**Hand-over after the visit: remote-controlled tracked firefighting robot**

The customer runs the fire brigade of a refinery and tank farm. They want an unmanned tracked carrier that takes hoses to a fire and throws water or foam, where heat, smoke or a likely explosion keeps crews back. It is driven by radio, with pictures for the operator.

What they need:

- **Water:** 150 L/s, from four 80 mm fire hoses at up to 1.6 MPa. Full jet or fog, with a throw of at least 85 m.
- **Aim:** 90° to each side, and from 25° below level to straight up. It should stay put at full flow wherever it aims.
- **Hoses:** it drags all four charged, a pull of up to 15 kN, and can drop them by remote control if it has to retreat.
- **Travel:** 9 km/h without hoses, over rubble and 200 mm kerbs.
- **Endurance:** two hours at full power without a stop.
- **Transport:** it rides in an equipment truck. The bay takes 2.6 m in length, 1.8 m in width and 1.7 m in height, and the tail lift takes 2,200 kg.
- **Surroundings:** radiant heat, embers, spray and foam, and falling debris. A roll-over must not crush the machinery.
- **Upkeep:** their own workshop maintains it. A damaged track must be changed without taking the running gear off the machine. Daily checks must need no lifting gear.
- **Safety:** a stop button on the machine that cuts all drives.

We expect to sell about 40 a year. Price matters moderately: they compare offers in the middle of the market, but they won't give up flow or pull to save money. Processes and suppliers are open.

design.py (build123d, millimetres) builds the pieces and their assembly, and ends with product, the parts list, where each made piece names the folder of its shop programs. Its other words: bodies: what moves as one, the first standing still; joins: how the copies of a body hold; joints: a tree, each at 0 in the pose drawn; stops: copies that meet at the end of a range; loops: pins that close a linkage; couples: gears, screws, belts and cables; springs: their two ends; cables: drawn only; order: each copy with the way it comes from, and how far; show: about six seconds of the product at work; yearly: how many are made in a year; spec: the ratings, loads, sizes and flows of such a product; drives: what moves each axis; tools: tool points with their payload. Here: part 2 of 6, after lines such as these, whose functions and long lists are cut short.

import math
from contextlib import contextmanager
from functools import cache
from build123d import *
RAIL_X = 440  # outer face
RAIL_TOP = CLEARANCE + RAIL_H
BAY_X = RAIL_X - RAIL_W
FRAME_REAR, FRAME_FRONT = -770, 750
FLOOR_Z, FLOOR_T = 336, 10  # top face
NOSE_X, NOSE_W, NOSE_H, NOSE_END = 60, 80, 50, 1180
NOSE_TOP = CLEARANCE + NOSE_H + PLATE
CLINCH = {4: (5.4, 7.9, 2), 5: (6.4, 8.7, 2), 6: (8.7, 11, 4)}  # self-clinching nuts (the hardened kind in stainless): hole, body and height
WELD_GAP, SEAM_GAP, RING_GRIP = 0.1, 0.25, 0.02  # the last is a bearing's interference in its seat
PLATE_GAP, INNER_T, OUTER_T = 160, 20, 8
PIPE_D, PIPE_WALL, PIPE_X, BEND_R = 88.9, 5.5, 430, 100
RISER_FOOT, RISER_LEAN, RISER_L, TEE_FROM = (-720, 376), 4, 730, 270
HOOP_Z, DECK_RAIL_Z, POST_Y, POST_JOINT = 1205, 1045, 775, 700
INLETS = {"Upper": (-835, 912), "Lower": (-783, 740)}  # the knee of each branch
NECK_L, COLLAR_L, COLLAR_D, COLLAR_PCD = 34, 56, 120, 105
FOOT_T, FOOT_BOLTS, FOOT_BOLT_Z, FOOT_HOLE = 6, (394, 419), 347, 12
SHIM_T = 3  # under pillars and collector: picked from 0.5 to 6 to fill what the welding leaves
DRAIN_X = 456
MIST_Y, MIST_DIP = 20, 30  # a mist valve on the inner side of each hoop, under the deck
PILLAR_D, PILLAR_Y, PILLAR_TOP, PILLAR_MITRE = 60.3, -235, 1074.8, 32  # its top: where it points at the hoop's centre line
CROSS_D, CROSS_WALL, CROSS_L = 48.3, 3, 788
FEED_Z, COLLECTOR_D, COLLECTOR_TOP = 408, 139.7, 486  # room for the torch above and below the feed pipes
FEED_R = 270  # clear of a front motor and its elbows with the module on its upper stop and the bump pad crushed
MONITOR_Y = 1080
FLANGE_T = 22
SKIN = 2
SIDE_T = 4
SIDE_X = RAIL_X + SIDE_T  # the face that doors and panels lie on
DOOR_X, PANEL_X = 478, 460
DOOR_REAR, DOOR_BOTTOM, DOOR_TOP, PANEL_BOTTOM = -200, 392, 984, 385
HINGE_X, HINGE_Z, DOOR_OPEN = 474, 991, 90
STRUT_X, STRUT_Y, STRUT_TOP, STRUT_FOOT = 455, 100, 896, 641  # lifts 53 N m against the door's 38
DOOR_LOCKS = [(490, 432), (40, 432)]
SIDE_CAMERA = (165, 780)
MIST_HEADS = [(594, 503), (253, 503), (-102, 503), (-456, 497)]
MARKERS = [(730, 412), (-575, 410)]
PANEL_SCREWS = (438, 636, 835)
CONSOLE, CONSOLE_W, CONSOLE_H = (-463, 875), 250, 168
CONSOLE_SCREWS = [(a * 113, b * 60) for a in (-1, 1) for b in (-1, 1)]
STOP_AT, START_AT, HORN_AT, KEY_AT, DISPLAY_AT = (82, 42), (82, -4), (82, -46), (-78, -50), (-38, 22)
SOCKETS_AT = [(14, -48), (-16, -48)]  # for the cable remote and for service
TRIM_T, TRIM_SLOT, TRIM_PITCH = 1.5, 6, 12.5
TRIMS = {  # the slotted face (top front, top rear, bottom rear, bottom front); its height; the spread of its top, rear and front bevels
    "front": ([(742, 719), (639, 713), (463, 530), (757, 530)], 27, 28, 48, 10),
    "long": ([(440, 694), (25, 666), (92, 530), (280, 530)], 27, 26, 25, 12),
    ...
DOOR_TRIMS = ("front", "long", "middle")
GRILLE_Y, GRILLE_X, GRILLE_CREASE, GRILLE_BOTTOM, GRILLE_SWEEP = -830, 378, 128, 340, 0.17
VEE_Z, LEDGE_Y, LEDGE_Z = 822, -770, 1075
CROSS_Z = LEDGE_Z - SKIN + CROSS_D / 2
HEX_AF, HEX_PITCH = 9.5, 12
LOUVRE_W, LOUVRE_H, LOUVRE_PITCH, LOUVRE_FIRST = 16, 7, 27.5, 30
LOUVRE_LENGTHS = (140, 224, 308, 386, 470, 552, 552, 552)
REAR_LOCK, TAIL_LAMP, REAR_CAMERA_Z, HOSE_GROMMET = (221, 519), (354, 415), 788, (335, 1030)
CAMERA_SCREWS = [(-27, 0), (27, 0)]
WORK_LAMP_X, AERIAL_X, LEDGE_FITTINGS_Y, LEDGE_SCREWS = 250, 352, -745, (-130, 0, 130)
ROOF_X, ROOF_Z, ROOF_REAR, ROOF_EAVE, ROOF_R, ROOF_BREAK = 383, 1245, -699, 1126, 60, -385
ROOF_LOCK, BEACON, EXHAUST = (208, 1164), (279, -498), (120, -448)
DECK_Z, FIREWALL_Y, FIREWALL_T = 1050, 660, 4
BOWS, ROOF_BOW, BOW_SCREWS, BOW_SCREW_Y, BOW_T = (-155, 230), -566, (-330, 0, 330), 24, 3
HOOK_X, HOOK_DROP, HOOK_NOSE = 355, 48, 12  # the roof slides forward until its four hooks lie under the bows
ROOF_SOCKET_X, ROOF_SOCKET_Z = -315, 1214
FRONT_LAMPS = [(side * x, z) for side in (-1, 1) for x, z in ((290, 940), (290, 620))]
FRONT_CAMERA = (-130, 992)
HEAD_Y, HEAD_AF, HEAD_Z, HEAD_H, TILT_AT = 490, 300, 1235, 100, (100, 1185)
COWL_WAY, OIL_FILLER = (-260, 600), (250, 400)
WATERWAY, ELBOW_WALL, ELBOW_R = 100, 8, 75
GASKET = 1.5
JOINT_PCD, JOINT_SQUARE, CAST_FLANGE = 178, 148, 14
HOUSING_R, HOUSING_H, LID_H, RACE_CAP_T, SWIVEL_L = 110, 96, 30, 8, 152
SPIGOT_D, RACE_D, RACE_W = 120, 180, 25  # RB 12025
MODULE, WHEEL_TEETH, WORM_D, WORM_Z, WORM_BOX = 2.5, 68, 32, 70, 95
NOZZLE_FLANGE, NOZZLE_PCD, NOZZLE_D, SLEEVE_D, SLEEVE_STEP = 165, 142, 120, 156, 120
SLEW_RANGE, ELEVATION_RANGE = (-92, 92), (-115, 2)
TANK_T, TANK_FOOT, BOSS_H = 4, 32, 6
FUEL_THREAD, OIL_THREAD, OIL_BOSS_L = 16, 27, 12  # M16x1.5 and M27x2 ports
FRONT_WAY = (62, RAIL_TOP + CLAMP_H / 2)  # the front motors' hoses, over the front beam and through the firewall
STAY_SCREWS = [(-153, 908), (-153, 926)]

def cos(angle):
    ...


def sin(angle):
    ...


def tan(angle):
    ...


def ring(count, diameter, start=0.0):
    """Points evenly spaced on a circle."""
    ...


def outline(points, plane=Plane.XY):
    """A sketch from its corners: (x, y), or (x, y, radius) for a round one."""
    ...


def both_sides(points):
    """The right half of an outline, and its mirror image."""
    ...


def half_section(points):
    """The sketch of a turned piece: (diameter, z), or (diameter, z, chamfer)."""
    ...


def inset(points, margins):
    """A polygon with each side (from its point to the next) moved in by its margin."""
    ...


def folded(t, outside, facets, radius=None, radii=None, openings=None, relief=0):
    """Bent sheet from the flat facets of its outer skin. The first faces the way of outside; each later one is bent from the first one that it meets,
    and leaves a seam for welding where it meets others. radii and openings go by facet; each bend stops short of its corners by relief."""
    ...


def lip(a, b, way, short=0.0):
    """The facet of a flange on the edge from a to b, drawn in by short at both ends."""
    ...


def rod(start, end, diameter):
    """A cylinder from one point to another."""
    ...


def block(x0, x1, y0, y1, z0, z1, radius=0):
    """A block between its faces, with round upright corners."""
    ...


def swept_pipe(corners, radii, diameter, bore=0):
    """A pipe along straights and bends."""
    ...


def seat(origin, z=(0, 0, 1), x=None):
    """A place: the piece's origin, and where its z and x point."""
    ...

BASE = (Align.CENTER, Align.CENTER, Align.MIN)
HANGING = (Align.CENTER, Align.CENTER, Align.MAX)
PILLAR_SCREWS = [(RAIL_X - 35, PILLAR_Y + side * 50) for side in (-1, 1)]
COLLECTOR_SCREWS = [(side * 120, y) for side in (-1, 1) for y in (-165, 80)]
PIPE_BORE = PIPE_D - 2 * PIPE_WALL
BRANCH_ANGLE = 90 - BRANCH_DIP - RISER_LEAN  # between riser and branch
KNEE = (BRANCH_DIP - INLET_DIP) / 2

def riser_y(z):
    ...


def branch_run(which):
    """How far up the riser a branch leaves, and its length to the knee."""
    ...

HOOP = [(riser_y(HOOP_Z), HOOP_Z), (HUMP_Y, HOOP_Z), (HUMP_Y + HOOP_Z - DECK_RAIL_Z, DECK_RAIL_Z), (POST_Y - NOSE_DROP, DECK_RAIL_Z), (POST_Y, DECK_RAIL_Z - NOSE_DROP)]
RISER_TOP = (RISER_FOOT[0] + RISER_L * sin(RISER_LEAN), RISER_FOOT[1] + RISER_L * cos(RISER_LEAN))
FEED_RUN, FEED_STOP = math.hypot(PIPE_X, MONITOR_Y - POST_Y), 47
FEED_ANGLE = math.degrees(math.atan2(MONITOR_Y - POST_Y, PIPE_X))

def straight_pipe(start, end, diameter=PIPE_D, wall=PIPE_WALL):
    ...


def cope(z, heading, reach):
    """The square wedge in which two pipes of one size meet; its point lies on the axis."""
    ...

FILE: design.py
def make_riser():
    with BuildPart() as riser:
        add(straight_pipe(-10, TEE_FROM))
        split(bisect_by=Plane((0, 0, 0), z_dir=(0, -sin(RISER_LEAN), cos(RISER_LEAN))))
    return riser.part


def make_inlet_tee():
    with BuildPart() as tee:
        add(straight_pipe(TEE_FROM, RISER_L))
        for which in INLETS:
            extrude(cope(branch_run(which)[0], BRANCH_ANGLE / 2 - 135, 130), PIPE_D, both=True, mode=Mode.SUBTRACT)
    return tee.part


def inlet_branch(which):
    length = branch_run(which)[1]
    with BuildPart() as branch:
        add(straight_pipe(0, length + 20))
        split(bisect_by=Plane((0, 0, length), z_dir=(0, -sin(KNEE), -cos(KNEE))))
        extrude(cope(0, 45 - BRANCH_ANGLE / 2, 400), PIPE_D, both=True, mode=Mode.INTERSECT)
    return branch.part


def make_upper_branch():
    return inlet_branch("Upper")


def make_lower_branch():
    return inlet_branch("Lower")


def make_inlet_neck():
    with BuildPart() as neck:
        add(straight_pipe(-20, NECK_L))
        split(bisect_by=Plane((0, 0, 0), z_dir=(0, -sin(KNEE), cos(KNEE))))
    return neck.part


CHECK_D, CHECK_L = 92, 36


def make_inlet_collar():
    with BuildPart() as collar:
        revolve(half_section([(78, 0), (90, 0), (COLLAR_D, 18), (COLLAR_D, COLLAR_L, 1), (CHECK_D, COLLAR_L, 0.5), (CHECK_D, COLLAR_L - CHECK_L), (78, COLLAR_L - CHECK_L)]), Axis.Z)
        with Locations(*[(x, y, COLLAR_L) for x, y in ring(6, COLLAR_PCD)]):
            Hole(6 / 2, 14)
    return collar.part


def make_check_valve():
    """A cartridge with two flaps that fold together in the flow; a light press fit clocks it, and the coupling holds it in."""
    with BuildPart() as valve:
        revolve(half_section([(76, 0), (CHECK_D + 0.04, 0, 1), (CHECK_D + 0.04, CHECK_L), (76, CHECK_L)]), Axis.Z)
        add(block(-39, 39, -4, 4, 0, CHECK_L - 4))
    return valve.part


def make_inlet_gasket():
    return gasket(Face(Wire.make_circle(COLLAR_D / 2)), 76, ring(6, COLLAR_PCD), 6.6)


def make_drain_valve():
    with BuildPart() as valve:
        add([rod((0, 0, -6), (0, 0, 0), 10), hexagon(14, 0, 9)])
    return valve.part


COUPLING_FLANGE, COUPLING_BODY, COUPLING_L = 34, 150, 213


def make_coupling_flange():
    with BuildPart() as flange:
        revolve(half_section([(70, 0), (134, 0, 2), (134, 9), (126, 11), (126, 21), (134, 23), (134, COUPLING_FLANGE, 2), (88, COUPLING_FLANGE), (88, 90, 2), (70, 90)]), Axis.Z)
        add([block(60, 84, -10, 10, 10, 32, 3), rod((75, 0, 10), (75, 0, -6), 14)])  # the oil port
        add([rod((60 * cos(angle), 60 * sin(angle), 16), (68 * cos(angle), 68 * sin(angle), 16), 9) for angle in range(60, 360, 60)])  # screw heads
        with Locations(*[(x, y, COUPLING_FLANGE) for x, y in ring(6, COLLAR_PCD, 30)]):
            CounterBoreHole(6.6 / 2, 11 / 2, 14)
    return flange.part


def make_coupling_cylinder():
    with BuildPart() as cylinder:
        revolve(half_section([(88, COUPLING_FLANGE), (128, COUPLING_FLANGE, 1), (128, COUPLING_BODY, 3), (88, COUPLING_BODY)]), Axis.Z)
        add([rod((60 * cos(angle), 60 * sin(angle), 88), (66 * cos(angle), 66 * sin(angle), 88), 8) for angle in (0, 120, 240)])  # bleed screws
    return cylinder.part


def make_coupling_spigot():
    with BuildPart() as spigot:
        disc = COUPLING_BODY + 18
        revolve(half_section([(66, 90), (87.9, 90, 2), (87.9, COUPLING_BODY), (124, COUPLING_BODY, 1), (124, disc, 2), (92, disc), (88, disc + 4), (80, disc + 6), (80, disc + 20), (77, disc + 21),
                              (77, disc + 25), (80, disc + 26), (80, COUPLING_L, 2), (66, COUPLING_L, 1)]), Axis.Z)  # for an 80 mm hose
    return spigot.part


def mist_port(side):
    """On a hoop, whose plane is x = 0; the valve's outlet, along the place's x, points forward."""
    inward = Vector(-side * cos(MIST_DIP), 0, -sin(MIST_DIP))
    return seat(Vector(0, MIST_Y, DECK_RAIL_Z) + inward * PIPE_D / 2, z=inward, x=(0, 1, 0))


def hoop_pipe(side):
    with BuildPart() as hoop:
        add(swept_pipe([(0, y, z) for y, z in (RISER_TOP, *HOOP, (POST_Y, POST_JOINT))], [BEND_R] * 7, PIPE_D, PIPE_BORE))
        with Locations(mist_port(side)):
            Hole(24.5 / 2, 2 * PIPE_WALL)
    return hoop.part


def make_right_hoop():
    return hoop_pipe(1)


def make_left_hoop():
    return hoop_pipe(-1)


def make_feed_pipe():
    with BuildPart() as pipe:
        add(swept_pipe([(0, 0, POST_JOINT - FEED_Z), (0, 0, 0), (FEED_RUN - FEED_STOP, 0, 0)], [FEED_R] * 3, PIPE_D, PIPE_BORE))
    return pipe.part


def make_right_riser_foot():
    """Shuts the riser, and hangs over the rear beam."""
    inner, outer, rear, front, z = BAY_X - PIPE_X, 48, FRAME_REAR - FOOT_T - RISER_FOOT[0], 52, FOOT_BOLT_Z - RISER_FOOT[1]
    with BuildPart() as foot:
        add(folded(FOOT_T, (0, 0, 1), [[(inner, rear, 0), (outer, rear, 0), (outer, front, 0), (inner, front, 0)], lip((inner, rear, 0), (8, rear, 0), (0, 0, -45))], radius=9))
        fillet(foot.edges().filter_by(Axis.Z).group_by(Axis.X)[-1], 30)
        add([rod((x - PIPE_X, rear, z), (x - PIPE_X, rear + FOOT_T, z), FOOT_HOLE) for x in FOOT_BOLTS], mode=Mode.SUBTRACT)
        with Locations((DRAIN_X - PIPE_X, 0)):
            Hole(10 / 2)  # M10x1 for the drain valve
    return foot.part


def make_left_riser_foot():
    return other_hand(make_right_riser_foot(), Plane.YZ)


def other_hand(piece, plane=Plane.XY):
    with BuildPart() as twin:
        add(piece.mirror(plane))
    return twin.part


def make_cross_tube():
    with BuildPart() as tube:
        add(straight_pipe(-CROSS_L / 2, CROSS_L / 2, CROSS_D, CROSS_WALL))
        add([rod((-CROSS_D, 0, side * PIPE_X), (CROSS_D, 0, side * PIPE_X), PIPE_D + 2 * WELD_GAP) for side in (-1, 1)], mode=Mode.SUBTRACT)
    return tube.part


LEDGE_SCREW_Y = -718


def make_ledge_strip():
    with BuildPart() as strip:
        add(block(-200, 200, -12, riser_y(CROSS_Z) - LEDGE_SCREW_Y + 8, -SIDE_T, 0, 3))
        with Locations(*[(x, 0) for x in LEDGE_SCREWS]):
            Hole(CLINCH[6][0] / 2)
    return strip.part


PILLAR_FOOT = RAIL_TOP + SHIM_T + OUTER_T
PILLAR_L, PILLAR_SHORT, PILLAR_WALL = PILLAR_TOP - PILLAR_FOOT, 41, 4


def make_pillar():
    with BuildPart() as pillar:
        along = Vector(0, cos(PILLAR_MITRE), -sin(PILLAR_MITRE)) * PIPE_D
        add(straight_pipe(0, PILLAR_L, PILLAR_D, PILLAR_WALL))
        split(bisect_by=Plane((0, 0, PILLAR_L - PILLAR_SHORT), z_dir=(0, -sin(PILLAR_MITRE), -cos(PILLAR_MITRE))))
        add(rod(Vector(0, 0, PILLAR_L) - along, Vector(0, 0, PILLAR_L) + along, PIPE_D + 2 * WELD_GAP), mode=Mode.SUBTRACT)
    return pillar.part


def make_pillar_foot():
    with BuildPart() as foot:
        add(block(-52, RAIL_X - PIPE_X, -68, 68, -OUTER_T / 2, OUTER_T / 2, 4))
        Cylinder(PILLAR_D / 2 + 2, OUTER_T)
        with Locations(*[(x - PIPE_X, y - PILLAR_Y) for x, y in PILLAR_SCREWS]):
            Hole(FOOT_HOLE / 2)
    return foot.part


def make_pillar_shim():
    with BuildPart() as shim:
        add(block(-42, 2, -68, 68, 0, SHIM_T, 4))
        with Locations(*[(x - PIPE_X, y - PILLAR_Y) for x, y in PILLAR_SCREWS]):
            Hole(FOOT_HOLE / 2)
    return shim.part


def inside_cage():
    """The opening of a side of the cage, in the plane of the side frames."""
    gap = math.sqrt((PIPE_D / 2) ** 2 - (RAIL_X - PIPE_X) ** 2)
    corners = inset([RISER_FOOT, *HOOP, (POST_Y, RISER_FOOT[1])], [gap] * 6 + [4 + SHIM_T])
    radii = [0, BEND_R - gap, BEND_R - gap, BEND_R + gap, BEND_R - gap, BEND_R - gap, 0]
    return outline([(*corner, radius) for corner, radius in zip(corners, radii)])


PILLAR_GAP = math.sqrt((PILLAR_D / 2) ** 2 - (RAIL_X - PIPE_X) ** 2) + WELD_GAP
HINGE_SCREWS, HINGE_FIXED_Z, HINGE_DOOR_Z = (-150, 90, 330, 570), 950, 970
PANEL_FRONT, PANEL_FOOT = -303, 28


def panel_rear(z):
    return riser_y(z) + 76


PANEL_FEET = [(panel_rear(z) - PANEL_FOOT / 2 - 2, z) for z in PANEL_SCREWS] + [(PANEL_FRONT + PANEL_FOOT / 2 + 2, z) for z in PANEL_SCREWS[::2]]


def make_door_frame():
    with BuildPart() as frame:
        with BuildSketch():
            add(inside_cage())
            add(outline([(PILLAR_Y + PILLAR_GAP, 0), (POST_Y, 0), (POST_Y, HOOP_Z), (PILLAR_Y + PILLAR_GAP, HOOP_Z)]), mode=Mode.INTERSECT)
            add(outline([(-165, 410, 20), (610, 410, 20), (610, 932, 20), (-165, 932, 20)]), mode=Mode.SUBTRACT)
            with Locations(*[(y, HINGE_FIXED_Z) for y in HINGE_SCREWS]):
                Circle(CLINCH[5][0] / 2, mode=Mode.SUBTRACT)
        extrude(amount=SIDE_T / 2, both=True)
    return frame.part


def make_panel_frame():
    with BuildPart() as frame:
        with BuildSketch():
            add(inside_cage())
            add(outline([(FRAME_REAR, 0), (PILLAR_Y - PILLAR_GAP, 0), (PILLAR_Y - PILLAR_GAP, HOOP_Z), (FRAME_REAR, HOOP_Z)]), mode=Mode.INTERSECT)
            add(outline([(-620, 440, 20), (-320, 440, 20), (-320, 1030, 20), (-400, 1110, 20), (-575, 1110, 20)]), mode=Mode.SUBTRACT)
            with Locations(*PANEL_FEET):
                Circle(CLINCH[6][0] / 2, mode=Mode.SUBTRACT)
            with Locations(MARKERS[1]):
                Circle(14 / 2, mode=Mode.SUBTRACT)
        extrude(amount=SIDE_T / 2, both=True)
    return frame.part


def bow(top, depth):
    """A cross member between the two hoops, its flange top above their centres."""
    with BuildPart() as member:
        add(folded(BOW_T, (0, -1, 0), [[(-410, 0, top - depth), (410, 0, top - depth), (410, 0, top), (-410, 0, top)], lip((-BAY_X, 0, top), (BAY_X, 0, top), (0, 42, 0))], radius=4))
        add([rod((side * PIPE_X, -1, 0), (side * PIPE_X, 4, 0), PIPE_D + 2 * WELD_GAP) for side in (-1, 1)], mode=Mode.SUBTRACT)
    return member.part


def make_deck_bow():
    top = DECK_Z - SKIN - DECK_RAIL_Z
    with BuildPart() as member:
        add(bow(top, HOOK_DROP - SKIN))
        with Locations(*[(x, BOW_SCREW_Y, top) for x in BOW_SCREWS]):
            Hole(CLINCH[6][0] / 2, BOW_T)
    return member.part


def make_roof_bow():
    with BuildPart() as member:
        add(bow(ROOF_Z - SKIN - HOOP_Z, HOOK_DROP))
        add(rod((ROOF_SOCKET_X, 0, ROOF_SOCKET_Z - HOOP_Z), (ROOF_SOCKET_X, BOW_T, ROOF_SOCKET_Z - HOOP_Z), 12.5), mode=Mode.SUBTRACT)
    return member.part


FIREWALL_SCREW_Y = FIREWALL_Y - 20


def make_firewall():
    """Shut toward the fire: the cooling air comes in behind the doors' trims and through the floor."""
    top, side = DECK_Z - SKIN, RAIL_X - WELD_GAP
    corners = both_sides([(BAY_X - 2, FLOOR_Z + 2), (BAY_X - 2, RAIL_TOP + 4), (side, RAIL_TOP + 4), (side, 925), (ROOF_X, 925), (ROOF_X, top)])
    with BuildPart() as wall:
        add(folded(FIREWALL_T, (0, 1, 0), [[(x, 0, z) for x, z in corners], lip((-ROOF_X, 0, top), (ROOF_X, 0, top), (0, -34, 0))], radius=5))
        with BuildSketch(Plane.XZ):
            with Locations(*FRONT_LAMPS):
                Circle(11 / 2)
            with Locations(FRONT_CAMERA):
                Circle(12.5 / 2)
            with Locations(*[(way * FRONT_WAY[0], FRONT_WAY[1]) for way in (-1, 1)]):
                Circle(56 / 2)
        extrude(amount=FIREWALL_T, mode=Mode.SUBTRACT)
        add([rod((x, FIREWALL_SCREW_Y - FIREWALL_Y, top), (x, FIREWALL_SCREW_Y - FIREWALL_Y, top - FIREWALL_T), CLINCH[6][0]) for x in BOW_SCREWS], mode=Mode.SUBTRACT)
    return wall.part


COOLER_HALF, COOLER_TOP, PARTITION_AHEAD = 320, 1020, 22
PARTITION_WAYS = {40: [(356, 600), (-356, 500)], 28: [(side * 356, 40) for side in (-1, 1)]}  # by the size of their grommets


def make_cooler_partition():
    """Shuts the gap from the cooler to the risers and the cross tube, so that its hot air can leave only by the grille; y runs up the risers."""
    half = PIPE_X - math.sqrt((PIPE_D / 2) ** 2 - PARTITION_AHEAD ** 2) - WELD_GAP
    top = (CROSS_Z - RISER_FOOT[1]) / cos(RISER_LEAN) - math.sqrt((CROSS_D / 2) ** 2 - PARTITION_AHEAD ** 2) - WELD_GAP
    core, lintel, foot = COOLER_HALF + 3, (COOLER_TOP + 5 - RISER_FOOT[1]) / cos(RISER_LEAN), FLOOR_Z + 10 - RISER_FOOT[1]
    with BuildPart() as sheet:
        extrude(outline(both_sides([(core, lintel, 3), (core, foot), (BAY_X - 2, foot), (BAY_X - 2, 4), (half, 4), (half, top)])), -SKIN)
        for hole, points in PARTITION_WAYS.items():
            with Locations(*points):
                Hole(hole / 2)
    return sheet.part


def make_stand_stay():
    """Hangs from the deck bow, and holds the top of the electrics stand; x is forward and y up."""
    web, flange, (y, low) = BOWS[0] + BOW_T, DECK_Z - SKIN - BOW_T, STAY_SCREWS[0]
    with BuildPart() as stay:
        extrude(outline([(y - 14, low - 14, 6), (web + 36, low - 14, 6), (web + 36, flange), (web + 6, flange), (web, flange - 6), (web, 990), (y - 14, 960)]), OUTER_T)
        with Locations(*STAY_SCREWS):
            Hole(6 / 2)
    return stay.part


COLLECTOR_BASE_T, COLLECTOR_WALL = 20, 5
COLLECTOR_FOOT = NOSE_TOP + SHIM_T + COLLECTOR_BASE_T


def make_collector():
    with BuildPart() as collector:
        add(straight_pipe(COLLECTOR_FOOT - FEED_Z, COLLECTOR_TOP - FEED_Z, COLLECTOR_D, COLLECTOR_WALL))
        add([rod((0, 0, 0), (side * COLLECTOR_D * cos(FEED_ANGLE), -COLLECTOR_D * sin(FEED_ANGLE), 0), PIPE_D + 2 * WELD_GAP) for side in (-1, 1)], mode=Mode.SUBTRACT)
    return collector.part


def make_collector_base():
    with BuildPart() as plate:
        add(block(-140, 140, -185, NOSE_END - MONITOR_Y, 0, COLLECTOR_BASE_T, 15))
        with Locations(*COLLECTOR_SCREWS):
            Hole(14 / 2)
        Hole(10 / 2)  # M10x1 for the drain valve
    return plate.part


def make_collector_shim():
    """Lies over a nose beam, from one bolt to the other."""
    (x, rear), (_, front) = COLLECTOR_SCREWS[2:]
    half = (front - rear) / 2
    with BuildPart() as shim:
        add(block(NOSE_X, x + 20, -half - 20, half + 20, 0, SHIM_T, 15))
        with Locations((x, -half), (x, half)):
            Hole(14 / 2)
    return shim.part


def collector_flange_blank(thickness):
    with BuildPart() as blank:
        extrude(outline([(-104, -104, 18), (60, -104, 30), (152, -82, 18), (152, 82, 18), (60, 104, 30), (-104, 104, 18)]), thickness)
        Hole(WATERWAY / 2)
    return blank.part


def make_collector_flange():
    """The seat of the slew swivel, faced after welding; x points to the rear."""
    with BuildPart() as flange:
        add(collector_flange_blank(FLANGE_T))
        revolve(face_groove(FLANGE_T, -1), Axis.Z, mode=Mode.SUBTRACT)
        with Locations(*MOUNT_SCREWS):
            Hole(12 / 2)
    return flange.part


def port_boss(thread=FUEL_THREAD, depth=8):
    with BuildPart() as boss:
        revolve(half_section([(thread, -depth), (thread + 8, -depth, 0.5), (thread + 8, 0), (thread + 14, 0), (thread + 14, BOSS_H, 0.5), (thread, BOSS_H)]), Axis.Z)
    return boss.part


def make_mist_boss():
    return port_boss()


def make_tank_boss():
    return port_boss()


def make_drain_boss():
    """Flush with the inside of a tank's bottom."""
    return port_boss(depth=TANK_T)


def make_oil_boss():
    return port_boss(OIL_THREAD, OIL_BOSS_L)


def make_mist_valve():
    with BuildPart() as valve:
        Cylinder(16 / 2, 11, align=HANGING)
        add([block(-14, 14, -14, 14, 0, 34, 4), rod((0, 0, 18), (24, 0, 18), 13), rod((0, 0, 18), (-36, 0, 18), 26)])
    return valve.part


# ================================================================ Side skins: x forward, y up, z out of the right side
def flat(points, z=0):
    return [(p[0], p[1], z) for p in points]


LAMP_SCREWS = [(-42, 0), (42, 0)]
VENT_W, VENT_PITCH, VENT_TIERS = 4, 7, [(536, 594), (600, 658), (664, 712)]  # too narrow for a brand


def vent_slots(face):
    """Upright slots in the skin behind a trim's face, as (x, from, to)."""
    (front, top_front), (rear, top_rear), (rear_foot, bottom), (front_foot, _) = face
    for x in range(min(rear, rear_foot) + VENT_W, max(front, front_foot) - VENT_W, VENT_PITCH):
        low, high = bottom, top_rear + (top_front - top_rear) * (x - rear) / (front - rear)
        for head, foot, top, way in ((front, front_foot, top_front, 1), (rear, rear_foot, top_rear, -1)):
            if head != foot:
                edge = bottom + (top - bottom) * (x - foot) / (head - foot)
                low, high = (max(low, edge), high) if way * (head - foot) > 0 else (low, min(high, edge))
        yield from ((x, round(max(a, low)), round(min(b, high))) for a, b in VENT_TIERS if min(b, high) - max(a, low) > 20)

@cache
def make_right_door():
    depth = DOOR_X - SIDE_X
    face = [(DOOR_REAR, DOOR_BOTTOM), (790, DOOR_BOTTOM), (790, 560), (740, 860), (616, DOOR_TOP), (DOOR_REAR, DOOR_TOP)]
    vents = [Wire.make_polygon(lip((x - VENT_W / 2, low, 0), (x - VENT_W / 2, high, 0), (VENT_W, 0, 0))) for which in DOOR_TRIMS for x, low, high in vent_slots(TRIMS[which][0])]
    with BuildPart() as door:
        add(folded(SKIN, (0, 0, 1), [flat(face), lip((DOOR_REAR, DOOR_BOTTOM, 0), (720, DOOR_BOTTOM, 0), (0, 0, -depth)), lip((DOOR_REAR, DOOR_TOP, 0), (DOOR_REAR, DOOR_BOTTOM, 0), (0, 0, -depth))], openings={0: vents}))
        with BuildSketch():
            with Locations(*DOOR_LOCKS):
                Circle(19.2 / 2)
            with Locations(SIDE_CAMERA, *MIST_HEADS[:3]):
                Circle(12.5 / 2)
            with Locations(*[(y, HINGE_DOOR_Z) for y in HINGE_SCREWS]):
                Circle(5.5 / 2)
            with Locations(MARKERS[0]):
                Circle(9 / 2)
                with Locations(*LAMP_SCREWS):
                    Circle(CLINCH[4][0] / 2)
            for side in (-1, 1):  # two speaker grilles
                with Locations(*[(SIDE_CAMERA[0] + side * 112 + x, SIDE_CAMERA[1] + y) for x, y in [(0, 0), *ring(6, 34), *ring(12, 68)]]):
                    Circle(7 / 2)
        extrude(amount=-SKIN, mode=Mode.SUBTRACT)
    return door.part


def make_left_door():
    return other_hand(make_right_door())


def side_panel(console):
    depth, bottom = PANEL_X - SIDE_X, PANEL_BOTTOM
    face = flat([(panel_rear(bottom), bottom), (PANEL_FRONT, bottom), (PANEL_FRONT, 1050), (-395, 1142), (-560, 1142), (panel_rear(1085), 1085)])
    walls = [lip(face[k], face[(k + 1) % 6], (0, 0, SKIN - depth if k in (1, 5) else -depth)) for k in range(6)]
    feet = [lip((panel_rear(bottom + 10), bottom + 10, SKIN - depth), (panel_rear(880), 880, SKIN - depth), (-PANEL_FOOT, 0, 0)),
            lip((PANEL_FRONT, bottom + 10, SKIN - depth), (PANEL_FRONT, 1000, SKIN - depth), (PANEL_FOOT, 0, 0))]
    with BuildPart() as panel:
        add(folded(SKIN, (0, 0, 1), [face, *walls, *feet], relief=SKIN))
        with BuildSketch():
            with Locations(*PANEL_FEET):
                Circle(6.6 / 2)
            with Locations(MIST_HEADS[3]):
                Circle(12.5 / 2)
            with Locations(MARKERS[1]):
                Circle(9 / 2)
                with Locations(*LAMP_SCREWS):
                    Circle(CLINCH[4][0] / 2)
            if console:
                with Locations(CONSOLE):
                    RectangleRounded(CONSOLE_W - 44, CONSOLE_H - 30, 6)
                    with Locations(*CONSOLE_SCREWS):
                        Circle(CLINCH[4][0] / 2)
        extrude(amount=-depth, mode=Mode.SUBTRACT)
        with Locations((Vector(face[3]) + Vector(face[4])) / 2 - Vector(0, 0, depth)):
            Box(10, 4 * SKIN, depth, mode=Mode.SUBTRACT)  # a notch in the top wall, to lever the panel off
    return panel.part


def make_right_side_panel():
    return side_panel(False)


def make_left_side_panel():
    return other_hand(side_panel(True))


@cache
def side_trim(which):
    """A raised, slotted cowl that is open below; z = 0 is the panel that it stands on."""
    face, height, top, rear, front = TRIMS[which]
    foot = inset(face, [-top, -rear, 0, -front])
    spread = max(top, rear, front)
    high, low = flat(face, height), flat(foot, TRIM_T * spread / math.hypot(spread, height - TRIM_T))
    field = inset(face, [10, 9, 8, 9])
    edge_at = lambda a, b, y: a[0] + (b[0] - a[0]) * (y - a[1]) / (b[1] - a[1])
    rows = int((field[1][1] - field[2][1] - TRIM_SLOT) / TRIM_PITCH) + 1
    with BuildPart() as trim:
        add(folded(TRIM_T, (0, 0, 1), [high, *([high[k], high[(k + 1) % 4], low[(k + 1) % 4], low[k]] for k in (0, 1, 3))], relief=TRIM_T))
        with BuildSketch(Plane.XY.offset(height)):
            for row in range(rows):
                y0 = field[2][1] + row * TRIM_PITCH
                add(outline([(edge_at(*side, y), y) for side, levels in (((field[1], field[2]), (y0 + TRIM_SLOT, y0)), ((field[0], field[3]), (y0, y0 + TRIM_SLOT))) for y in levels]))
        extrude(amount=-TRIM_T, mode=Mode.SUBTRACT)
    return trim.part


def make_right_front_trim():
    return side_trim("front")


def make_left_front_trim():
    return other_hand(side_trim("front"))


def make_right_long_trim():
    return side_trim("long")


def make_left_long_trim():
    return other_hand(side_trim("long"))


def make_right_middle_trim():
    return side_trim("middle")


def make_left_middle_trim():
    return other_hand(side_trim("middle"))


def make_right_fourth_trim():
    return side_trim("fourth")


def make_left_fourth_trim():
    return other_hand(side_trim("fourth"))


def make_right_last_trim():
    return side_trim("last")


def make_left_last_trim():
    return other_hand(side_trim("last"))


HINGE_RUN, KNUCKLE = (HINGE_SCREWS[0] + HINGE_SCREWS[-1]) / 2, 80
HINGE_HALF, HINGE_OUT = 5 * KNUCKLE, HINGE_X - SIDE_X


def knuckles(starts):
    return [rod((HINGE_OUT, HINGE_Z, z + 0.2), (HINGE_OUT, HINGE_Z, z + KNUCKLE - 0.2), 12) for z in starts]


def make_door_hinge():
    """The cranked leaf of a continuous hinge, with its pin along z; x is out of the side frame, and y up."""
    starts = range(-HINGE_HALF, HINGE_HALF, 2 * KNUCKLE)
    with BuildPart() as leaf:
        extrude(outline([(0, HINGE_FIXED_Z - 10), (2, HINGE_FIXED_Z - 10), (2, HINGE_Z - 1), (HINGE_OUT - 6.5, HINGE_Z - 1), (HINGE_OUT - 6.5, HINGE_Z + 1), (0, HINGE_Z + 1)]), HINGE_HALF, both=True)
        add([*knuckles(starts), *(block(HINGE_OUT - 7, HINGE_OUT, HINGE_Z - 1, HINGE_Z + 1, z + 1, z + KNUCKLE - 1) for z in starts), rod((HINGE_OUT, HINGE_Z, 1 - HINGE_HALF), (HINGE_OUT, HINGE_Z, HINGE_HALF - 1), 5)])
        add([rod((-1, HINGE_FIXED_Z, y - HINGE_RUN), (3, HINGE_FIXED_Z, y - HINGE_RUN), 5.5) for y in HINGE_SCREWS], mode=Mode.SUBTRACT)
    return leaf.part


def make_door_hinge_leaf():
    """The door's leaf; heels on its knuckles stop it on the other leaf."""
    starts, x = range(KNUCKLE - HINGE_HALF, HINGE_HALF, 2 * KNUCKLE), HINGE_OUT
    with BuildPart() as leaf:
        add(block(x, x + 2, HINGE_DOOR_Z - 9, HINGE_Z - 6.5, -HINGE_HALF, HINGE_HALF))
        add([*knuckles(starts), *(block(*span, z + 1, z + KNUCKLE - 1) for z in starts for span in ((x, x + 2, HINGE_Z - 7, HINGE_Z), (x + 1, x + 3, HINGE_Z, HINGE_Z + 12)))])
        add([rod((x, HINGE_Z, -HINGE_HALF), (x, HINGE_Z, HINGE_HALF), 5.1), *(rod((x - 1, HINGE_DOOR_Z, y - HINGE_RUN), (x + 3, HINGE_DOOR_Z, y - HINGE_RUN), 5.5) for y in HINGE_SCREWS)], mode=Mode.SUBTRACT)
    return leaf.part


def strut_plate(corners, eye):
    """A plate across the side, x outward and y up, tapped for a pin of the gas spring."""
    with BuildPart() as plate:
        extrude(outline(corners), OUTER_T / 2, both=True)
        with Locations((STRUT_X, eye)):
            Hole(6 / 2)
    return plate.part


def make_strut_lug():
    return strut_plate([(RAIL_X, 995), (420, 995, 4), (420, 925, 10), (STRUT_X - 8, STRUT_TOP - 9, 6), (STRUT_X + 8, STRUT_TOP - 9, 6), (STRUT_X + 8, STRUT_TOP + 12, 6), (RAIL_X, 930)], STRUT_TOP)


def make_door_rib():
    back, edge = DOOR_X - SKIN, STRUT_X + 10
    return strut_plate([(back, 420), (back, 930), (edge, 930, 4), (edge, STRUT_FOOT + 14, 4), (STRUT_X - 9, STRUT_FOOT + 9, 6), (STRUT_X - 9, STRUT_FOOT - 9, 6), (edge, STRUT_FOOT - 30, 10), (edge, 420, 4)], STRUT_FOOT)


STRUT_L, STRUT_STROKE, STRUT_EYE, STRUT_TUBE, PIN_SHOULDER = 385, 150, 20, 192, 12


def strut_eye(way):
    with BuildPart() as eye:
        Cylinder(16 / 2, 10)
        add([block(min(0, way * 17), max(0, way * 17), -6.4, 6.4, -5, 5), rod((way * 17, 0, 0), (way * STRUT_EYE, 0, 0), 14.4)])
        Hole(8.1 / 2)
    return eye.part


def make_gas_spring():
    with BuildPart() as tube:
        add([strut_eye(1), rod((STRUT_EYE, 0, 0), (STRUT_EYE + STRUT_TUBE, 0, 0), 18)])
        add(rod((STRUT_EYE + 6, 0, 0), (STRUT_EYE + STRUT_TUBE, 0, 0), 8.2), mode=Mode.SUBTRACT)
    return tube.part


def make_gas_spring_rod():
    with BuildPart() as ram:
        add([Pos(STRUT_L, 0, 0) * strut_eye(-1), rod((STRUT_L - STRUT_EYE, 0, 0), (STRUT_EYE + 8 + STRUT_STROKE, 0, 0), 8)])
    return ram.part


def make_strut_pin():
    with BuildPart() as pin:
        revolve(half_section([(0, -11), (6, -11, 0.6), (6, 0), (7.98, 0), (7.98, PIN_SHOULDER), (13, PIN_SHOULDER), (13, PIN_SHOULDER + 5.5, 0.6), (0, PIN_SHOULDER + 5.5)]), Axis.Z)
        add(hexagon(4, PIN_SHOULDER + 2, PIN_SHOULDER + 6), mode=Mode.SUBTRACT)
    return pin.part


def make_console():
    """The switch plate with its visor, seen from the left side: x forward is to the left."""
    w, h, deep = CONSOLE_W / 2, CONSOLE_H / 2, 42
    with BuildPart() as console:
        add(folded(SKIN, (0, 0, 1), [[(-w, -h, 0), (w, -h, 0), (w, h, 0), (-w, h, 0)], [(-w, h, 0), (w, h, 0), (w, h - 12, deep), (-w, h - 12, deep)], lip((-w, -h, 0), (w, -h, 0), (0, 0, 13), 5),
                                     *([(side * w, h - 8, 0), (side * w, -h + 5, 0), (side * w, -h + 5, 13), (side * w, h - 48, 13), (side * w, h - 18, deep - 4)] for side in (-1, 1))]))
        with BuildSketch():
            with Locations(*[(-x, y) for x, y in (STOP_AT, START_AT, HORN_AT, KEY_AT, DISPLAY_AT)]):
                Circle(22.3 / 2)
            with Locations(*[(-x, y) for x, y in SOCKETS_AT]):
                Circle(12.5 / 2)
            with Locations(*CONSOLE_SCREWS):
                Circle(4.5 / 2)
        extrude(amount=-SKIN, mode=Mode.SUBTRACT)
    return console.part


# ================================================================ Rear, roof and deck
GRILLE_EDGE_Y = GRILLE_Y + GRILLE_SWEEP * (GRILLE_X - GRILLE_CREASE)
LOUVRE_LEAN = math.degrees(math.atan2(LEDGE_Y - GRILLE_Y, LEDGE_Z - VEE_Z))
LOUVRE_PLANE = Plane((0, GRILLE_Y, VEE_Z), x_dir=(1, 0, 0), z_dir=(0, -cos(LOUVRE_LEAN), sin(LOUVRE_LEAN)))


def vee_z(x):
    """The height of the seam between the grille and the louvre panel."""
    return VEE_Z + max(abs(x) - GRILLE_CREASE, 0) * GRILLE_SWEEP / tan(LOUVRE_LEAN)


def on_grille(x, z):
    """The plane of the grille's outside at a point."""
    lean = math.copysign(GRILLE_SWEEP, x) if abs(x) > GRILLE_CREASE else 0
    return Plane((x, GRILLE_Y + GRILLE_SWEEP * max(abs(x) - GRILLE_CREASE, 0), z), x_dir=(1, lean, 0), z_dir=(lean, -1, 0))


def on_louvres(x, z):
    return LOUVRE_PLANE.shift_origin(LOUVRE_PLANE.from_local_coords((x, (z - VEE_Z) / cos(LOUVRE_LEAN), 0)))


def grille_holes():
    """Centres of the perforations on the right half: three tall bands, a shield of narrow ones, a chevron, and a fan below it."""
    bottom, chevron = GRILLE_BOTTOM + 22, lambda x: 442 + 0.8 * x
    bands = [(x, 3, lambda x: bottom, lambda x: vee_z(x) - 52) for x in (190, 252, 313)]
    bands += [(x, columns, lambda x: chevron(x) + 68, lambda x: 728 + 0.2 * x) for x, columns in ((106, 2), (71, 2), (40, 2), (13, 1))]
    bands += [(x, columns, lambda x: bottom - 4, lambda x: chevron(x) - 28) for x, columns in ((104, 3), (69, 2), (40, 2), (14, 1))]
    bands += [(64, 11, lambda x: chevron(x) + 5, lambda x: chevron(x) + 18 + 0.2 * x)]
    for middle, columns, low, high in bands:
        for column in range(columns):
            x = middle + (column - (columns - 1) / 2) * HEX_PITCH * cos(30)
            levels = (GRILLE_BOTTOM + (row + column % 2 / 2) * HEX_PITCH for row in range(60))
            yield from ((x, z) for z in levels if low(x) <= z <= high(x))


def make_grille():
    hexagon = lambda x, z: Wire.make_polygon([on_grille(x, z).from_local_coords((*p, 0)) for p in ring(6, HEX_AF / cos(30))])
    holes = {0: [], 1: [], 2: []}
    for x, z in grille_holes():
        for side in (-1, 1):
            holes[0 if x < GRILLE_CREASE else 1 + (side > 0)].append(hexagon(side * x, z))
    round_hole = lambda plane, diameter, up=0: Wire.make_circle(diameter / 2, plane.shift_origin(plane.origin + Vector(0, 0, up)))
    holes[0] += [round_hole(on_grille(0, REAR_CAMERA_Z), 12.5), *(round_hole(on_grille(x, REAR_CAMERA_Z), 4.5) for x, _ in CAMERA_SCREWS)]
    for facet, side in ((1, -1), (2, 1)):
        lamp = on_grille(side * TAIL_LAMP[0], TAIL_LAMP[1])
        holes[facet] += [round_hole(on_grille(side * REAR_LOCK[0], REAR_LOCK[1]), 19.2), round_hole(lamp, 9), *(round_hole(lamp, CLINCH[4][0], up) for up, _ in LAMP_SCREWS)]
    crease = lambda side, z: (side * GRILLE_CREASE, GRILLE_Y, z)
    edge = lambda side, z: (side * GRILLE_X, GRILLE_EDGE_Y, z)
    with BuildPart() as grille:
        add(folded(SKIN, (0, -1, 0), [[crease(-1, GRILLE_BOTTOM), crease(1, GRILLE_BOTTOM), crease(1, VEE_Z), crease(-1, VEE_Z)],
                                      *([crease(side, GRILLE_BOTTOM), edge(side, GRILLE_BOTTOM), edge(side, vee_z(GRILLE_X)), crease(side, VEE_Z)] for side in (-1, 1)),
                                      *(lip(edge(side, RAIL_TOP + 10), edge(side, vee_z(GRILLE_X) - 8), (0, 42, 0)) for side in (-1, 1))], openings=holes), clean=False)
    return grille.part


def make_camera_plate():
    """Stiffens the grille behind the rear camera."""
    with BuildPart() as plate:
        add(block(-36, 36, -14, 14, -SIDE_T, 0, 4))
        Hole(12.5 / 2)
        with Locations(*CAMERA_SCREWS):
            Hole(4 / 2)
    return plate.part


def louvre_hood(length, sink):
    """A louvre's hood: it stands highest along its cut, and falls to the other three sides."""
    cut, root, foot, top = -LOUVRE_W / 2, LOUVRE_W / 2, length / 2, length / 2 - LOUVRE_H
    a, b, c, d, e, f = (Vector(p) - Vector(0, 0, sink) for p in ((-foot, cut, 0), (foot, cut, 0), (foot, root, 0), (-foot, root, 0), (-top, cut, LOUVRE_H), (top, cut, LOUVRE_H)))
    return Solid(Shell([Face(Wire.make_polygon(side)) for side in ((a, d, c, b), (a, b, f, e), (b, c, f), (c, d, e, f), (d, a, e))]))


LOUVRES = [(length, LOUVRE_FIRST + k * LOUVRE_PITCH) for k, length in enumerate(LOUVRE_LENGTHS)]


def make_louvre_panel():
    seam = 0.8
    corners = both_sides([(GRILLE_CREASE, VEE_Z + seam), (GRILLE_X, vee_z(GRILLE_X) + seam), (GRILLE_X, LEDGE_Z)])
    with BuildPart() as panel:
        add(folded(SKIN, LOUVRE_PLANE.z_dir, [[on_louvres(x, z).origin for x, z in corners], lip((-GRILLE_X, LEDGE_Y, LEDGE_Z), (GRILLE_X, LEDGE_Y, LEDGE_Z), (0, 68, 0)),
                                              *(lip(*(on_louvres(side * GRILLE_X, z).origin for z in (vee_z(GRILLE_X) + 12, LEDGE_Z - 14)), LOUVRE_PLANE.z_dir * -36) for side in (-1, 1))]))
        add([LOUVRE_PLANE * (Pos(0, up) * louvre_hood(length, 0)) for length, up in LOUVRES])
        add([LOUVRE_PLANE * (Pos(0, up) * louvre_hood(length, SKIN)) for length, up in LOUVRES], mode=Mode.SUBTRACT)
        with Locations(*[on_louvres(side * HOSE_GROMMET[0], HOSE_GROMMET[1]) for side in (-1, 1)]):
            Hole(28 / 2, SKIN)
        with BuildSketch(Plane.XY.offset(LEDGE_Z)):
            with Locations(*[(side * x, LEDGE_FITTINGS_Y) for side in (-1, 1) for x in (WORK_LAMP_X, AERIAL_X)]):
                Circle(11 / 2)
            with Locations(*[(x, LEDGE_SCREW_Y) for x in LEDGE_SCREWS]):
                Circle(6.6 / 2)
        extrude(amount=-SKIN, mode=Mode.SUBTRACT)
    return panel.part


STACK_BORE, STACK_SCREWS = 88, [(-56, 0), (56, 0)]


def make_roof():
    """The engine hatch: with the rain cap off and its two locks turned, it slides back off its hooks and lifts away over the tail pipe."""
    sill = DECK_Z + SKIN
    profile = [(ROOF_REAR, ROOF_EAVE), (ROOF_REAR, ROOF_Z), (ROOF_BREAK, ROOF_Z), (ROOF_BREAK + ROOF_Z - sill, sill), (BOWS[0] + 16, sill)]
    strip = lambda k: [(side * ROOF_X, *profile[k + step]) for side, step in ((-1, 0), (1, 0), (1, 1), (-1, 1))]
    with BuildPart() as roof:
        add(folded(SKIN, (0, 0, 1), [strip(1), strip(0), strip(2), strip(3)], radii={1: ROOF_R, 2: ROOF_R}))
        with BuildSketch(Plane.XY.offset(ROOF_Z)):
            with Locations(*[(side * BEACON[0], BEACON[1]) for side in (-1, 1)]):
                Circle(11 / 2)
            with Locations(EXHAUST):
                Circle(STACK_BORE / 2)
                with Locations(*STACK_SCREWS):
                    Circle(CLINCH[5][0] / 2)
        extrude(amount=DECK_Z - ROOF_Z, mode=Mode.SUBTRACT)
        add([rod((side * ROOF_LOCK[0], ROOF_REAR, ROOF_LOCK[1]), (side * ROOF_LOCK[0], ROOF_REAR + SKIN, ROOF_LOCK[1]), 19.2) for side in (-1, 1)], mode=Mode.SUBTRACT)
    return roof.part


def make_roof_cheek():
    """Shuts the roof's rear corner beside a hoop; x is forward and y up."""
    rear, top, front = ROOF_REAR + SKIN + WELD_GAP, ROOF_Z - SKIN - WELD_GAP, ROOF_BOW - 6
    with BuildPart() as cheek:
        extrude(outline([(rear, ROOF_EAVE), (rear + 50, ROOF_EAVE, 4), (front, top - 45, 4), (front, top), (rear, top, ROOF_R - WELD_GAP)]), SKIN / 2, both=True)
    return cheek.part


def make_roof_hook():
    """x is forward from a bow's web, and y up from the roof's underside."""
    with BuildPart() as hook:
        extrude(outline([(0, 0), (-28, 0), (-18, -HOOK_DROP - 14, 6), (HOOK_NOSE, -HOOK_DROP - 14, 3), (HOOK_NOSE, -HOOK_DROP - 3), (BOW_T + 1, -HOOK_DROP), (0, -HOOK_DROP)]), SIDE_T / 2, both=True)
    return hook.part


HEAD_SCREWS = ring(4, 124, 45)
DECK_SCREWS = [(x, y) for x in BOW_SCREWS for y in (*(y + BOW_SCREW_Y for y in BOWS), FIREWALL_SCREW_Y)]


def make_deck():
    front = FIREWALL_Y + SKIN + 2
    with BuildPart() as deck:
        add(folded(SKIN, (0, 0, 1), [[(-ROOF_X, BOWS[0], 0), (ROOF_X, BOWS[0], 0), (ROOF_X, front, 0), (-ROOF_X, front, 0)], lip((-ROOF_X, front, 0), (ROOF_X, front, 0), (0, 0, -30))]))
        with BuildSketch():
            with Locations(*DECK_SCREWS):
                Circle(6.6 / 2)
            with Locations((0, HEAD_Y)):
                Circle(30 / 2)
                with Locations(*HEAD_SCREWS):
                    Circle(5.5 / 2)
            with Locations(COWL_WAY):
                Circle(40 / 2)
            with Locations(OIL_FILLER):
                Circle(90 / 2)
        extrude(amount=-SKIN, mode=Mode.SUBTRACT)
    return deck.part


HEAD_PAD_T = 6


def make_head_pad():
    with BuildPart() as pad:
        Cylinder(150 / 2, HEAD_PAD_T, align=HANGING)
        Hole(30 / 2)
        with Locations(*HEAD_SCREWS):
            Hole(5 / 2)
    return pad.part


def make_cable_cowl():
    """Open to the front, where the monitor's cables leave the deck."""
    left, right, rear, front, high = -70, 105, -35, 28, 50
    with BuildPart() as cowl:
        top = [(left, rear, high), (right, rear, high), (right, front, high), (left, front, high)]
        add(folded(SKIN, (0, 0, 1), [top, [top[0], top[1], (right + 40, rear, 0), (left, rear, 0)], lip(top[0], top[3], (0, 0, -high)), lip(top[1], top[2], (38.8, 0, 1.5 - high))]))
    return cowl.part


# ================================================================ Camera head
HOOD_SCREWS = ring(4, 44, 45)
SENSOR_SCREWS = [(a * 26, b * 18) for a in (-1, 1) for b in (-1, 1)]
SENSOR_SIDES = (180, 225)


def on_hood(angle):
    return Plane((HEAD_AF / 2 * cos(angle), HEAD_AF / 2 * sin(angle), -HEAD_H / 2), x_dir=(-sin(angle), cos(angle), 0), z_dir=(cos(angle), sin(angle), 0))


def make_camera_hood():
    corners = ring(8, HEAD_AF / cos(22.5), 112.5)
    notch = [(corners[-1][0], 42), (corners[0][0], 42)]
    with BuildPart() as hood:
        add(folded(SKIN, (0, 0, 1), [flat([*corners, *notch]), *(lip((*corners[k], 0), (*corners[k + 1], 0), (0, 0, -HEAD_H)) for k in range(7))], relief=SKIN))
        with Locations(*HOOD_SCREWS):
            Hole(5.5 / 2, SKIN)
        with Locations(*[on_hood(angle) for angle in SENSOR_SIDES]):
            with Locations(*SENSOR_SCREWS):
                Hole(3.4 / 2, SKIN)
    return hood.part


def make_sensor_module():
    with BuildPart() as module:
        add(block(-34, 34, -26, 26, -30, 0, 4))
        with Locations(*SENSOR_SCREWS):
            Hole(3 / 2, 9)
    return module.part


PAN_H = 66


def make_pan_base():
    with BuildPart() as base:
        revolve(half_section([(24, 0), (140, 0), (140, 6), (104, 6), (104, PAN_H, 3), (60.2, PAN_H), (60.2, 30), (24, 30)]), Axis.Z)
        with Locations(*HEAD_SCREWS):
            Hole(5.5 / 2)
    return base.part


def make_pan_yoke():
    top, (y, z) = HEAD_Z - SKIN - DECK_Z, (TILT_AT[0], TILT_AT[1] - DECK_Z)
    with BuildPart() as yoke:
        revolve(half_section([(0, 30.1), (60, 30.1), (60, PAN_H + 0.2), (100, PAN_H + 0.2), (100, PAN_H + 14, 3), (70, PAN_H + 14), (70, top), (0, top)]), Axis.Z)
        add([block(-54, 54, -20, 30, z - 22, z + 22), *(block(side * 46 - 8, side * 46 + 8, 0, y + 20, z - 22, z + 22) for side in (-1, 1))])
        add(rod((-50, y, z), (50, y, z), 20.1), mode=Mode.SUBTRACT)
        with Locations(*[(x, y, top) for x, y in HOOD_SCREWS]):
            Hole(5 / 2, 14)
    return yoke.part


def make_tilt_camera():
    with BuildPart() as camera:
        add([rod((-37.8, 0, 0), (37.8, 0, 0), 88), rod((-49.8, 0, 0), (49.8, 0, 0), 20), rod((-16, 0, 0), (-16, 50, 0), 34), rod((20, 0, 0), (20, 48, 0), 26)])
    return camera.part


# ================================================================ Lamps, switches and fittings of the skin; z = 0 is the face that each stands on
def make_marker_lamp():
    with BuildPart() as lamp:
        add(block(-52, 52, -16, 16, 0, 7, 11))
        with Locations(*LAMP_SCREWS):
            Hole(4.5 / 2)
    return lamp.part


def make_marker_lens():
    with BuildPart() as lens:
        add(block(-36, 36, -11, 11, 7, 11, 6))
        with Locations((0, 0, 11)):
            with GridLocations(11, 10, 6, 2):
                Cone(4.5, 2.5, 1.5, align=BASE)
    return lens.part


def make_work_lamp():
    """An LED bar on its stud; it shines toward -y."""
    with BuildPart() as lamp:
        Cylinder(10 / 2, 14, align=HANGING)
        add(block(-32, 32, -10, 14, 0, 12, 3))
        with BuildSketch(Plane.XZ.offset(20)):
            with Locations((0, 34)):
                RectangleRounded(152, 46, 8)
        extrude(amount=-44)
        add(block(-68, 68, -21, -17, 19, 49), mode=Mode.SUBTRACT)
    return lamp.part


def make_work_lamp_lens():
    with BuildPart() as lens:
        add(block(-68, 68, -20, -17, 19, 49))
        with Locations(Plane.XZ.offset(20)):
            with Locations(*[(22 * (k - 2.5), 34) for k in range(6)]):
                Cone(9, 5, 2, align=BASE)
    return lens.part


def make_head_lamp():
    with BuildPart() as lamp:
        revolve(half_section([(0, -15), (10, -15), (10, 0), (64, 0), (88, 14), (88, 38, 2), (76, 38), (76, 33), (0, 33)]), Axis.Z)
    return lamp.part


def make_head_lamp_lens():
    with BuildPart() as lens:
        revolve(half_section([(0, 33), (76, 33), (76, 38), (50, 41), (0, 41)]), Axis.Z)
    return lens.part


def make_beacon():
    with BuildPart() as beacon:
        revolve(half_section([(0, -14), (10, -14), (10, 0), (66, 0), (66, 8, 2), (40, 8), (40, 20), (78, 24), (84, 30), (84, 64, 1), (0, 64)]), Axis.Z)
        with Locations((0, 0, 46)):
            with PolarLocations(42, 16):
                Box(5, 4, 16, mode=Mode.SUBTRACT)  # the sounder's slots
    return beacon.part


def beacon_dome():
    with BuildPart() as dome:
        revolve(outline([(37, 64), (40, 64), (39, 145, 34), (0, 145), (0, 142), (36, 142, 31)], Plane.XZ), Axis.Z)
    return dome.part


def make_red_beacon_dome():
    return beacon_dome()


def make_blue_beacon_dome():
    return beacon_dome()


def make_aerial():
    with BuildPart() as aerial:
        revolve(half_section([(0, -14), (10, -14), (10, 0), (22, 0), (22, 52, 1), (17, 52), (17, 112), (5, 126), (5, 170), (3, 170), (3, 305), (11, 308), (11, 368), (3, 371), (3, 420), (0, 420)]), Axis.Z)
    return aerial.part


def make_driving_camera():
    with BuildPart() as camera:
        add([block(-13, 13, -13, 13, 0, 16, 4), rod((0, 0, -12), (0, 0, 21), 12)])
    return camera.part


def make_mist_head():
    with BuildPart() as head:
        revolve(half_section([(3, -22), (8, -22, 1), (8, -12), (12, -12), (12, 0), (18, 0), (18, 8, 1), (13, 8), (13, 30, 2), (3, 30)]), Axis.Z)
    return head.part


LOCK_GRIPS = {"Door": DOOR_X - RAIL_X, "Panel": 54}
LOCK_CAMS = {"Door": 34, "Panel": 66}


def make_panel_lock():
    grip = LOCK_GRIPS["Panel"]
    with BuildPart() as barrel:
        revolve(half_section([(0, -grip), (14, -grip), (14, -16), (19, -16), (19, 0), (24, 0), (24, 3, 1.5), (15, 3), (15, 1), (0, 1)]), Axis.Z)
        with Locations((0, 0, -grip)):
            Box(8, 8, 3, align=HANGING)
        with Locations((0, 0, 1)):
            Box(11, 3, 2, align=BASE)
    return barrel.part


def lock_cam(which):
    with BuildPart() as cam:
        add(block(-10, LOCK_CAMS[which], -9, 9, -LOCK_GRIPS[which] - 3, -LOCK_GRIPS[which], 5))
        Box(8, 8, 200, mode=Mode.SUBTRACT)
    return cam.part


def make_door_lock():
    with BuildPart() as housing:
        revolve(half_section([(10.1, 0.2 - LOCK_GRIPS["Door"]), (14, 0.2 - LOCK_GRIPS["Door"]), (14, -16), (19, -16), (19, 0), (24, 0), (24, 3, 1.5), (15, 3), (15, 0), (10.1, 0)]), Axis.Z)
    return housing.part


def make_door_lock_spindle():
    grip = LOCK_GRIPS["Door"]
    with BuildPart() as spindle:
        revolve(half_section([(0, -grip), (10, -grip), (10, 0.1), (14.8, 0.1), (14.8, 1), (0, 1)]), Axis.Z)
        add([block(-4, 4, -4, 4, -grip - 3, -grip), block(-5.5, 5.5, -1.5, 1.5, 1, 3)])
    return spindle.part


def make_door_lock_cam():
    return lock_cam("Door")


def make_panel_lock_cam():
    return lock_cam("Panel")


def make_lock_nut():
    return hexagon_nut(19, 23, 4)


def make_switch_ring():
    with BuildPart() as nut:
        Cylinder(29 / 2, 6, align=BASE)
        Hole(22 / 2)
    return nut.part


def panel_switch(head):
    """A 22 mm switch with its contacts, and this head as (diameter, z)."""
    with BuildPart() as switch:
        revolve(half_section([(0, -46), (21, -46), (21, -13), (22, -13), (22, 0), *head]), Axis.Z)
    return switch.part


def make_stop_button():
    return panel_switch([(29.5, 0), (29.5, 11), (20, 11), (20, 20), (40, 20), (40, 34, 4), (0, 34)])


def make_start_button():
    return panel_switch([(29.5, 0), (29.5, 9, 1), (23, 9), (23, 12, 1), (0, 12)])


def make_horn_button():
    return make_start_button()


def make_key_switch():
    with BuildPart() as switch:
        add([panel_switch([(29.5, 0), (29.5, 9, 1), (20, 9), (20, 18, 1), (0, 18)]), block(-11, 11, -1.2, 1.2, 17, 42)])
    return switch.part


def make_display():
    with BuildPart() as display:
        add([panel_switch([(0, 0)]), block(-52, 52, -38, 38, 0, 16, 6)])
        add(block(-42, 42, -27, 29, 14.5, 17), mode=Mode.SUBTRACT)
    return display.part


def grommet(hole, sheet):
    with BuildPart() as rubber:
        revolve(half_section([(hole - 7, -sheet - 3), (hole + 4, -sheet - 3, 1), (hole + 4, -sheet), (hole, -sheet), (hole, 0), (hole + 7, 0), (hole + 7, 3, 1), (hole - 7, 3)]), Axis.Z)
    return rubber.part


def make_hose_grommet():
    return grommet(28, SKIN)


def make_deck_grommet():
    return grommet(40, SKIN)


def make_frame_grommet():
    return grommet(14, SIDE_T)


def make_floor_grommet():
    return grommet(56, FLOOR_T)


def make_bundle_grommet():
    return grommet(56, FIREWALL_T)


def make_drain_grommet():
    return grommet(22, FLOOR_T)


SOCKET_L = 12


def make_panel_socket():
    with BuildPart() as socket:
        revolve(half_section([(0, -SOCKET_L), (12, -SOCKET_L), (12, 0), (18, 0), (18, 3), (15, 3), (15, SOCKET_L, 1), (0, SOCKET_L)]), Axis.Z)
    return socket.part


def make_tow_eye():
    with BuildPart() as bolt:  # DIN 580 M20
        revolve(half_section([(0, -30), (20, -30, 1.5), (20, 0), (40, 0), (40, 6), (10, 14), (0, 14)]), Axis.Z)
        with Locations(Location((0, 0, 35), (90, 0, 0))):
            Torus(28, 8)
    return bolt.part


# ================================================================ Monitor: two like swivels, z along the flow and the worm at +x
JOINT_SCREWS = ring(4, JOINT_PCD, 45)
MOUNT_SCREWS = [(x, side * y) for x, y in ((-86, 86), (134, 66)) for side in (-1, 1)]  # down through lid and housing, clear of the spigot's flange
LID_SCREWS = [*ring(6, 200)[1:], (135, 0)]
LID_DOWELS = [(100 * cos(angle), 100 * sin(angle)) for angle in (90, 210)]
CAP_SCREWS, CAP_SINK = ring(12, 200, 15), 8
RACE_TOP = HOUSING_H + LID_H
RACE_Z = RACE_TOP - RACE_W
RACE_SHOULDERS = (133, 164)  # the catalogue's, on the shaft and in the housing
SPIGOT_NOSE, SPIGOT_FOOT, SPIGOT_FLANGE, SPIGOT_FLANGE_Z = 115, 6, 202, RACE_TOP + RACE_CAP_T + 1
SEAL_Z, SEAL_GROOVE, SEAL_DEPTH = 12.5, 4.8, 3.2  # for a 4 mm O-ring
FACE_GROOVE = (111, 121.6, 3.1)  # inside, outside and depth, for the O-ring 113 x 4
WEEP_D, WEEP_Z, LIP_SEAL_D, LIP_SEAL_Z, LIP_SEAL_W = 4, 22.5, 140, 25, 12
NUT_Z, NUT_D, NUT_H, NUT_PITCH = 38, 145, 20, 2
WHEEL_FROM, WHEEL_TO, WHEEL_W = NUT_Z + NUT_H, RACE_Z, 18
CHAMBER_D, CHAMBER_Z, WORM_BOX_X, WORM_SEAT, WORM_SEAT_L, NIPPLE_Y = 182, LIP_SEAL_Z + LIP_SEAL_W, 147, 42, 12, 25
WORM_POCKET = (80, 124, -42, 42, WORM_Z - 22)  # x and y from and to, and its floor
KEY_W, KEY_H, KEY_L, KEY_SINK, KEY_Z = 8, 7, 36, 4, 80
STOP_X, STOP_NOSE, STOP_HALF, STOP_T, STOP_SCREWS = SPIGOT_FLANGE / 2 + 1.5, 12, 24, 15, [(124, -13), (124, 13)]
DOG_Z, DOG_HEAD, DOG_HOLE = (SPIGOT_FLANGE_Z + SWIVEL_L) / 2, 16, 22
DOG_LEAD = math.degrees(math.atan2(STOP_NOSE, STOP_X) + math.asin(DOG_HEAD / 2 / math.hypot(STOP_X, STOP_NOSE)))
DOGS = {"monitor slew": (DOG_LEAD - SLEW_RANGE[0], -DOG_LEAD - SLEW_RANGE[1]),  # screws in the flange's rim, whose heads meet the stop
        "monitor elevation": (DOG_LEAD + ELEVATION_RANGE[1], ELEVATION_RANGE[0] - DOG_LEAD)}


def gasket(shape, bore, holes, hole):
    with BuildPart() as sheet:
        extrude(shape, GASKET)
        Hole(bore / 2)
        with Locations(*holes):
            Hole(hole / 2)
    return sheet.part


def make_nozzle_gasket():
    return gasket(Face(Wire.make_circle(NOZZLE_FLANGE / 2)), WATERWAY, ring(4, NOZZLE_PCD, 45), 11)


def housing_outline():
    ear = -MOUNT_SCREWS[0][0] + 15
    with BuildSketch() as shape:
        Circle(HOUSING_R)
        add(outline([(0, -WORM_BOX), (WORM_BOX_X, -WORM_BOX, 8), (WORM_BOX_X, WORM_BOX, 8), (0, WORM_BOX)]))
        add(outline([(0, -ear), (0, ear), (-ear, ear, 15), (-ear, -ear, 15)]))
        fillet([v for v in shape.vertices() if abs(math.hypot(v.X, v.Y) - HOUSING_R) < 0.01 and abs(v.Y) > 1], 11)
    return shape.sketch


RACE_SEAT, SEAL_BORE, LEAD_IN = RACE_D - RING_GRIP, SPIGOT_NOSE + 0.2, 0.8
WORM_WAY, LID_SINK, DOWEL_D, DOWEL_L = 39, 24, 6, 20
DOWEL_HOLE, DOWEL_SLOT = DOWEL_L / 2 + 2, 8
SEAL_RAMP, DRAIN_D = (16.5, 20, 15), 126  # the O-ring's lead-in: from, to and its angle; the ring that gathers a leak
JOINT_HOLE, WORM_SCREW_HOLE = 24, 14


def face_groove(z, way):
    """An O-ring's groove in a face that is bolted metal to metal."""
    inside, outside, depth = FACE_GROOVE
    return half_section([(inside, z), (outside, z), (outside, z + way * depth), (inside, z + way * depth)])
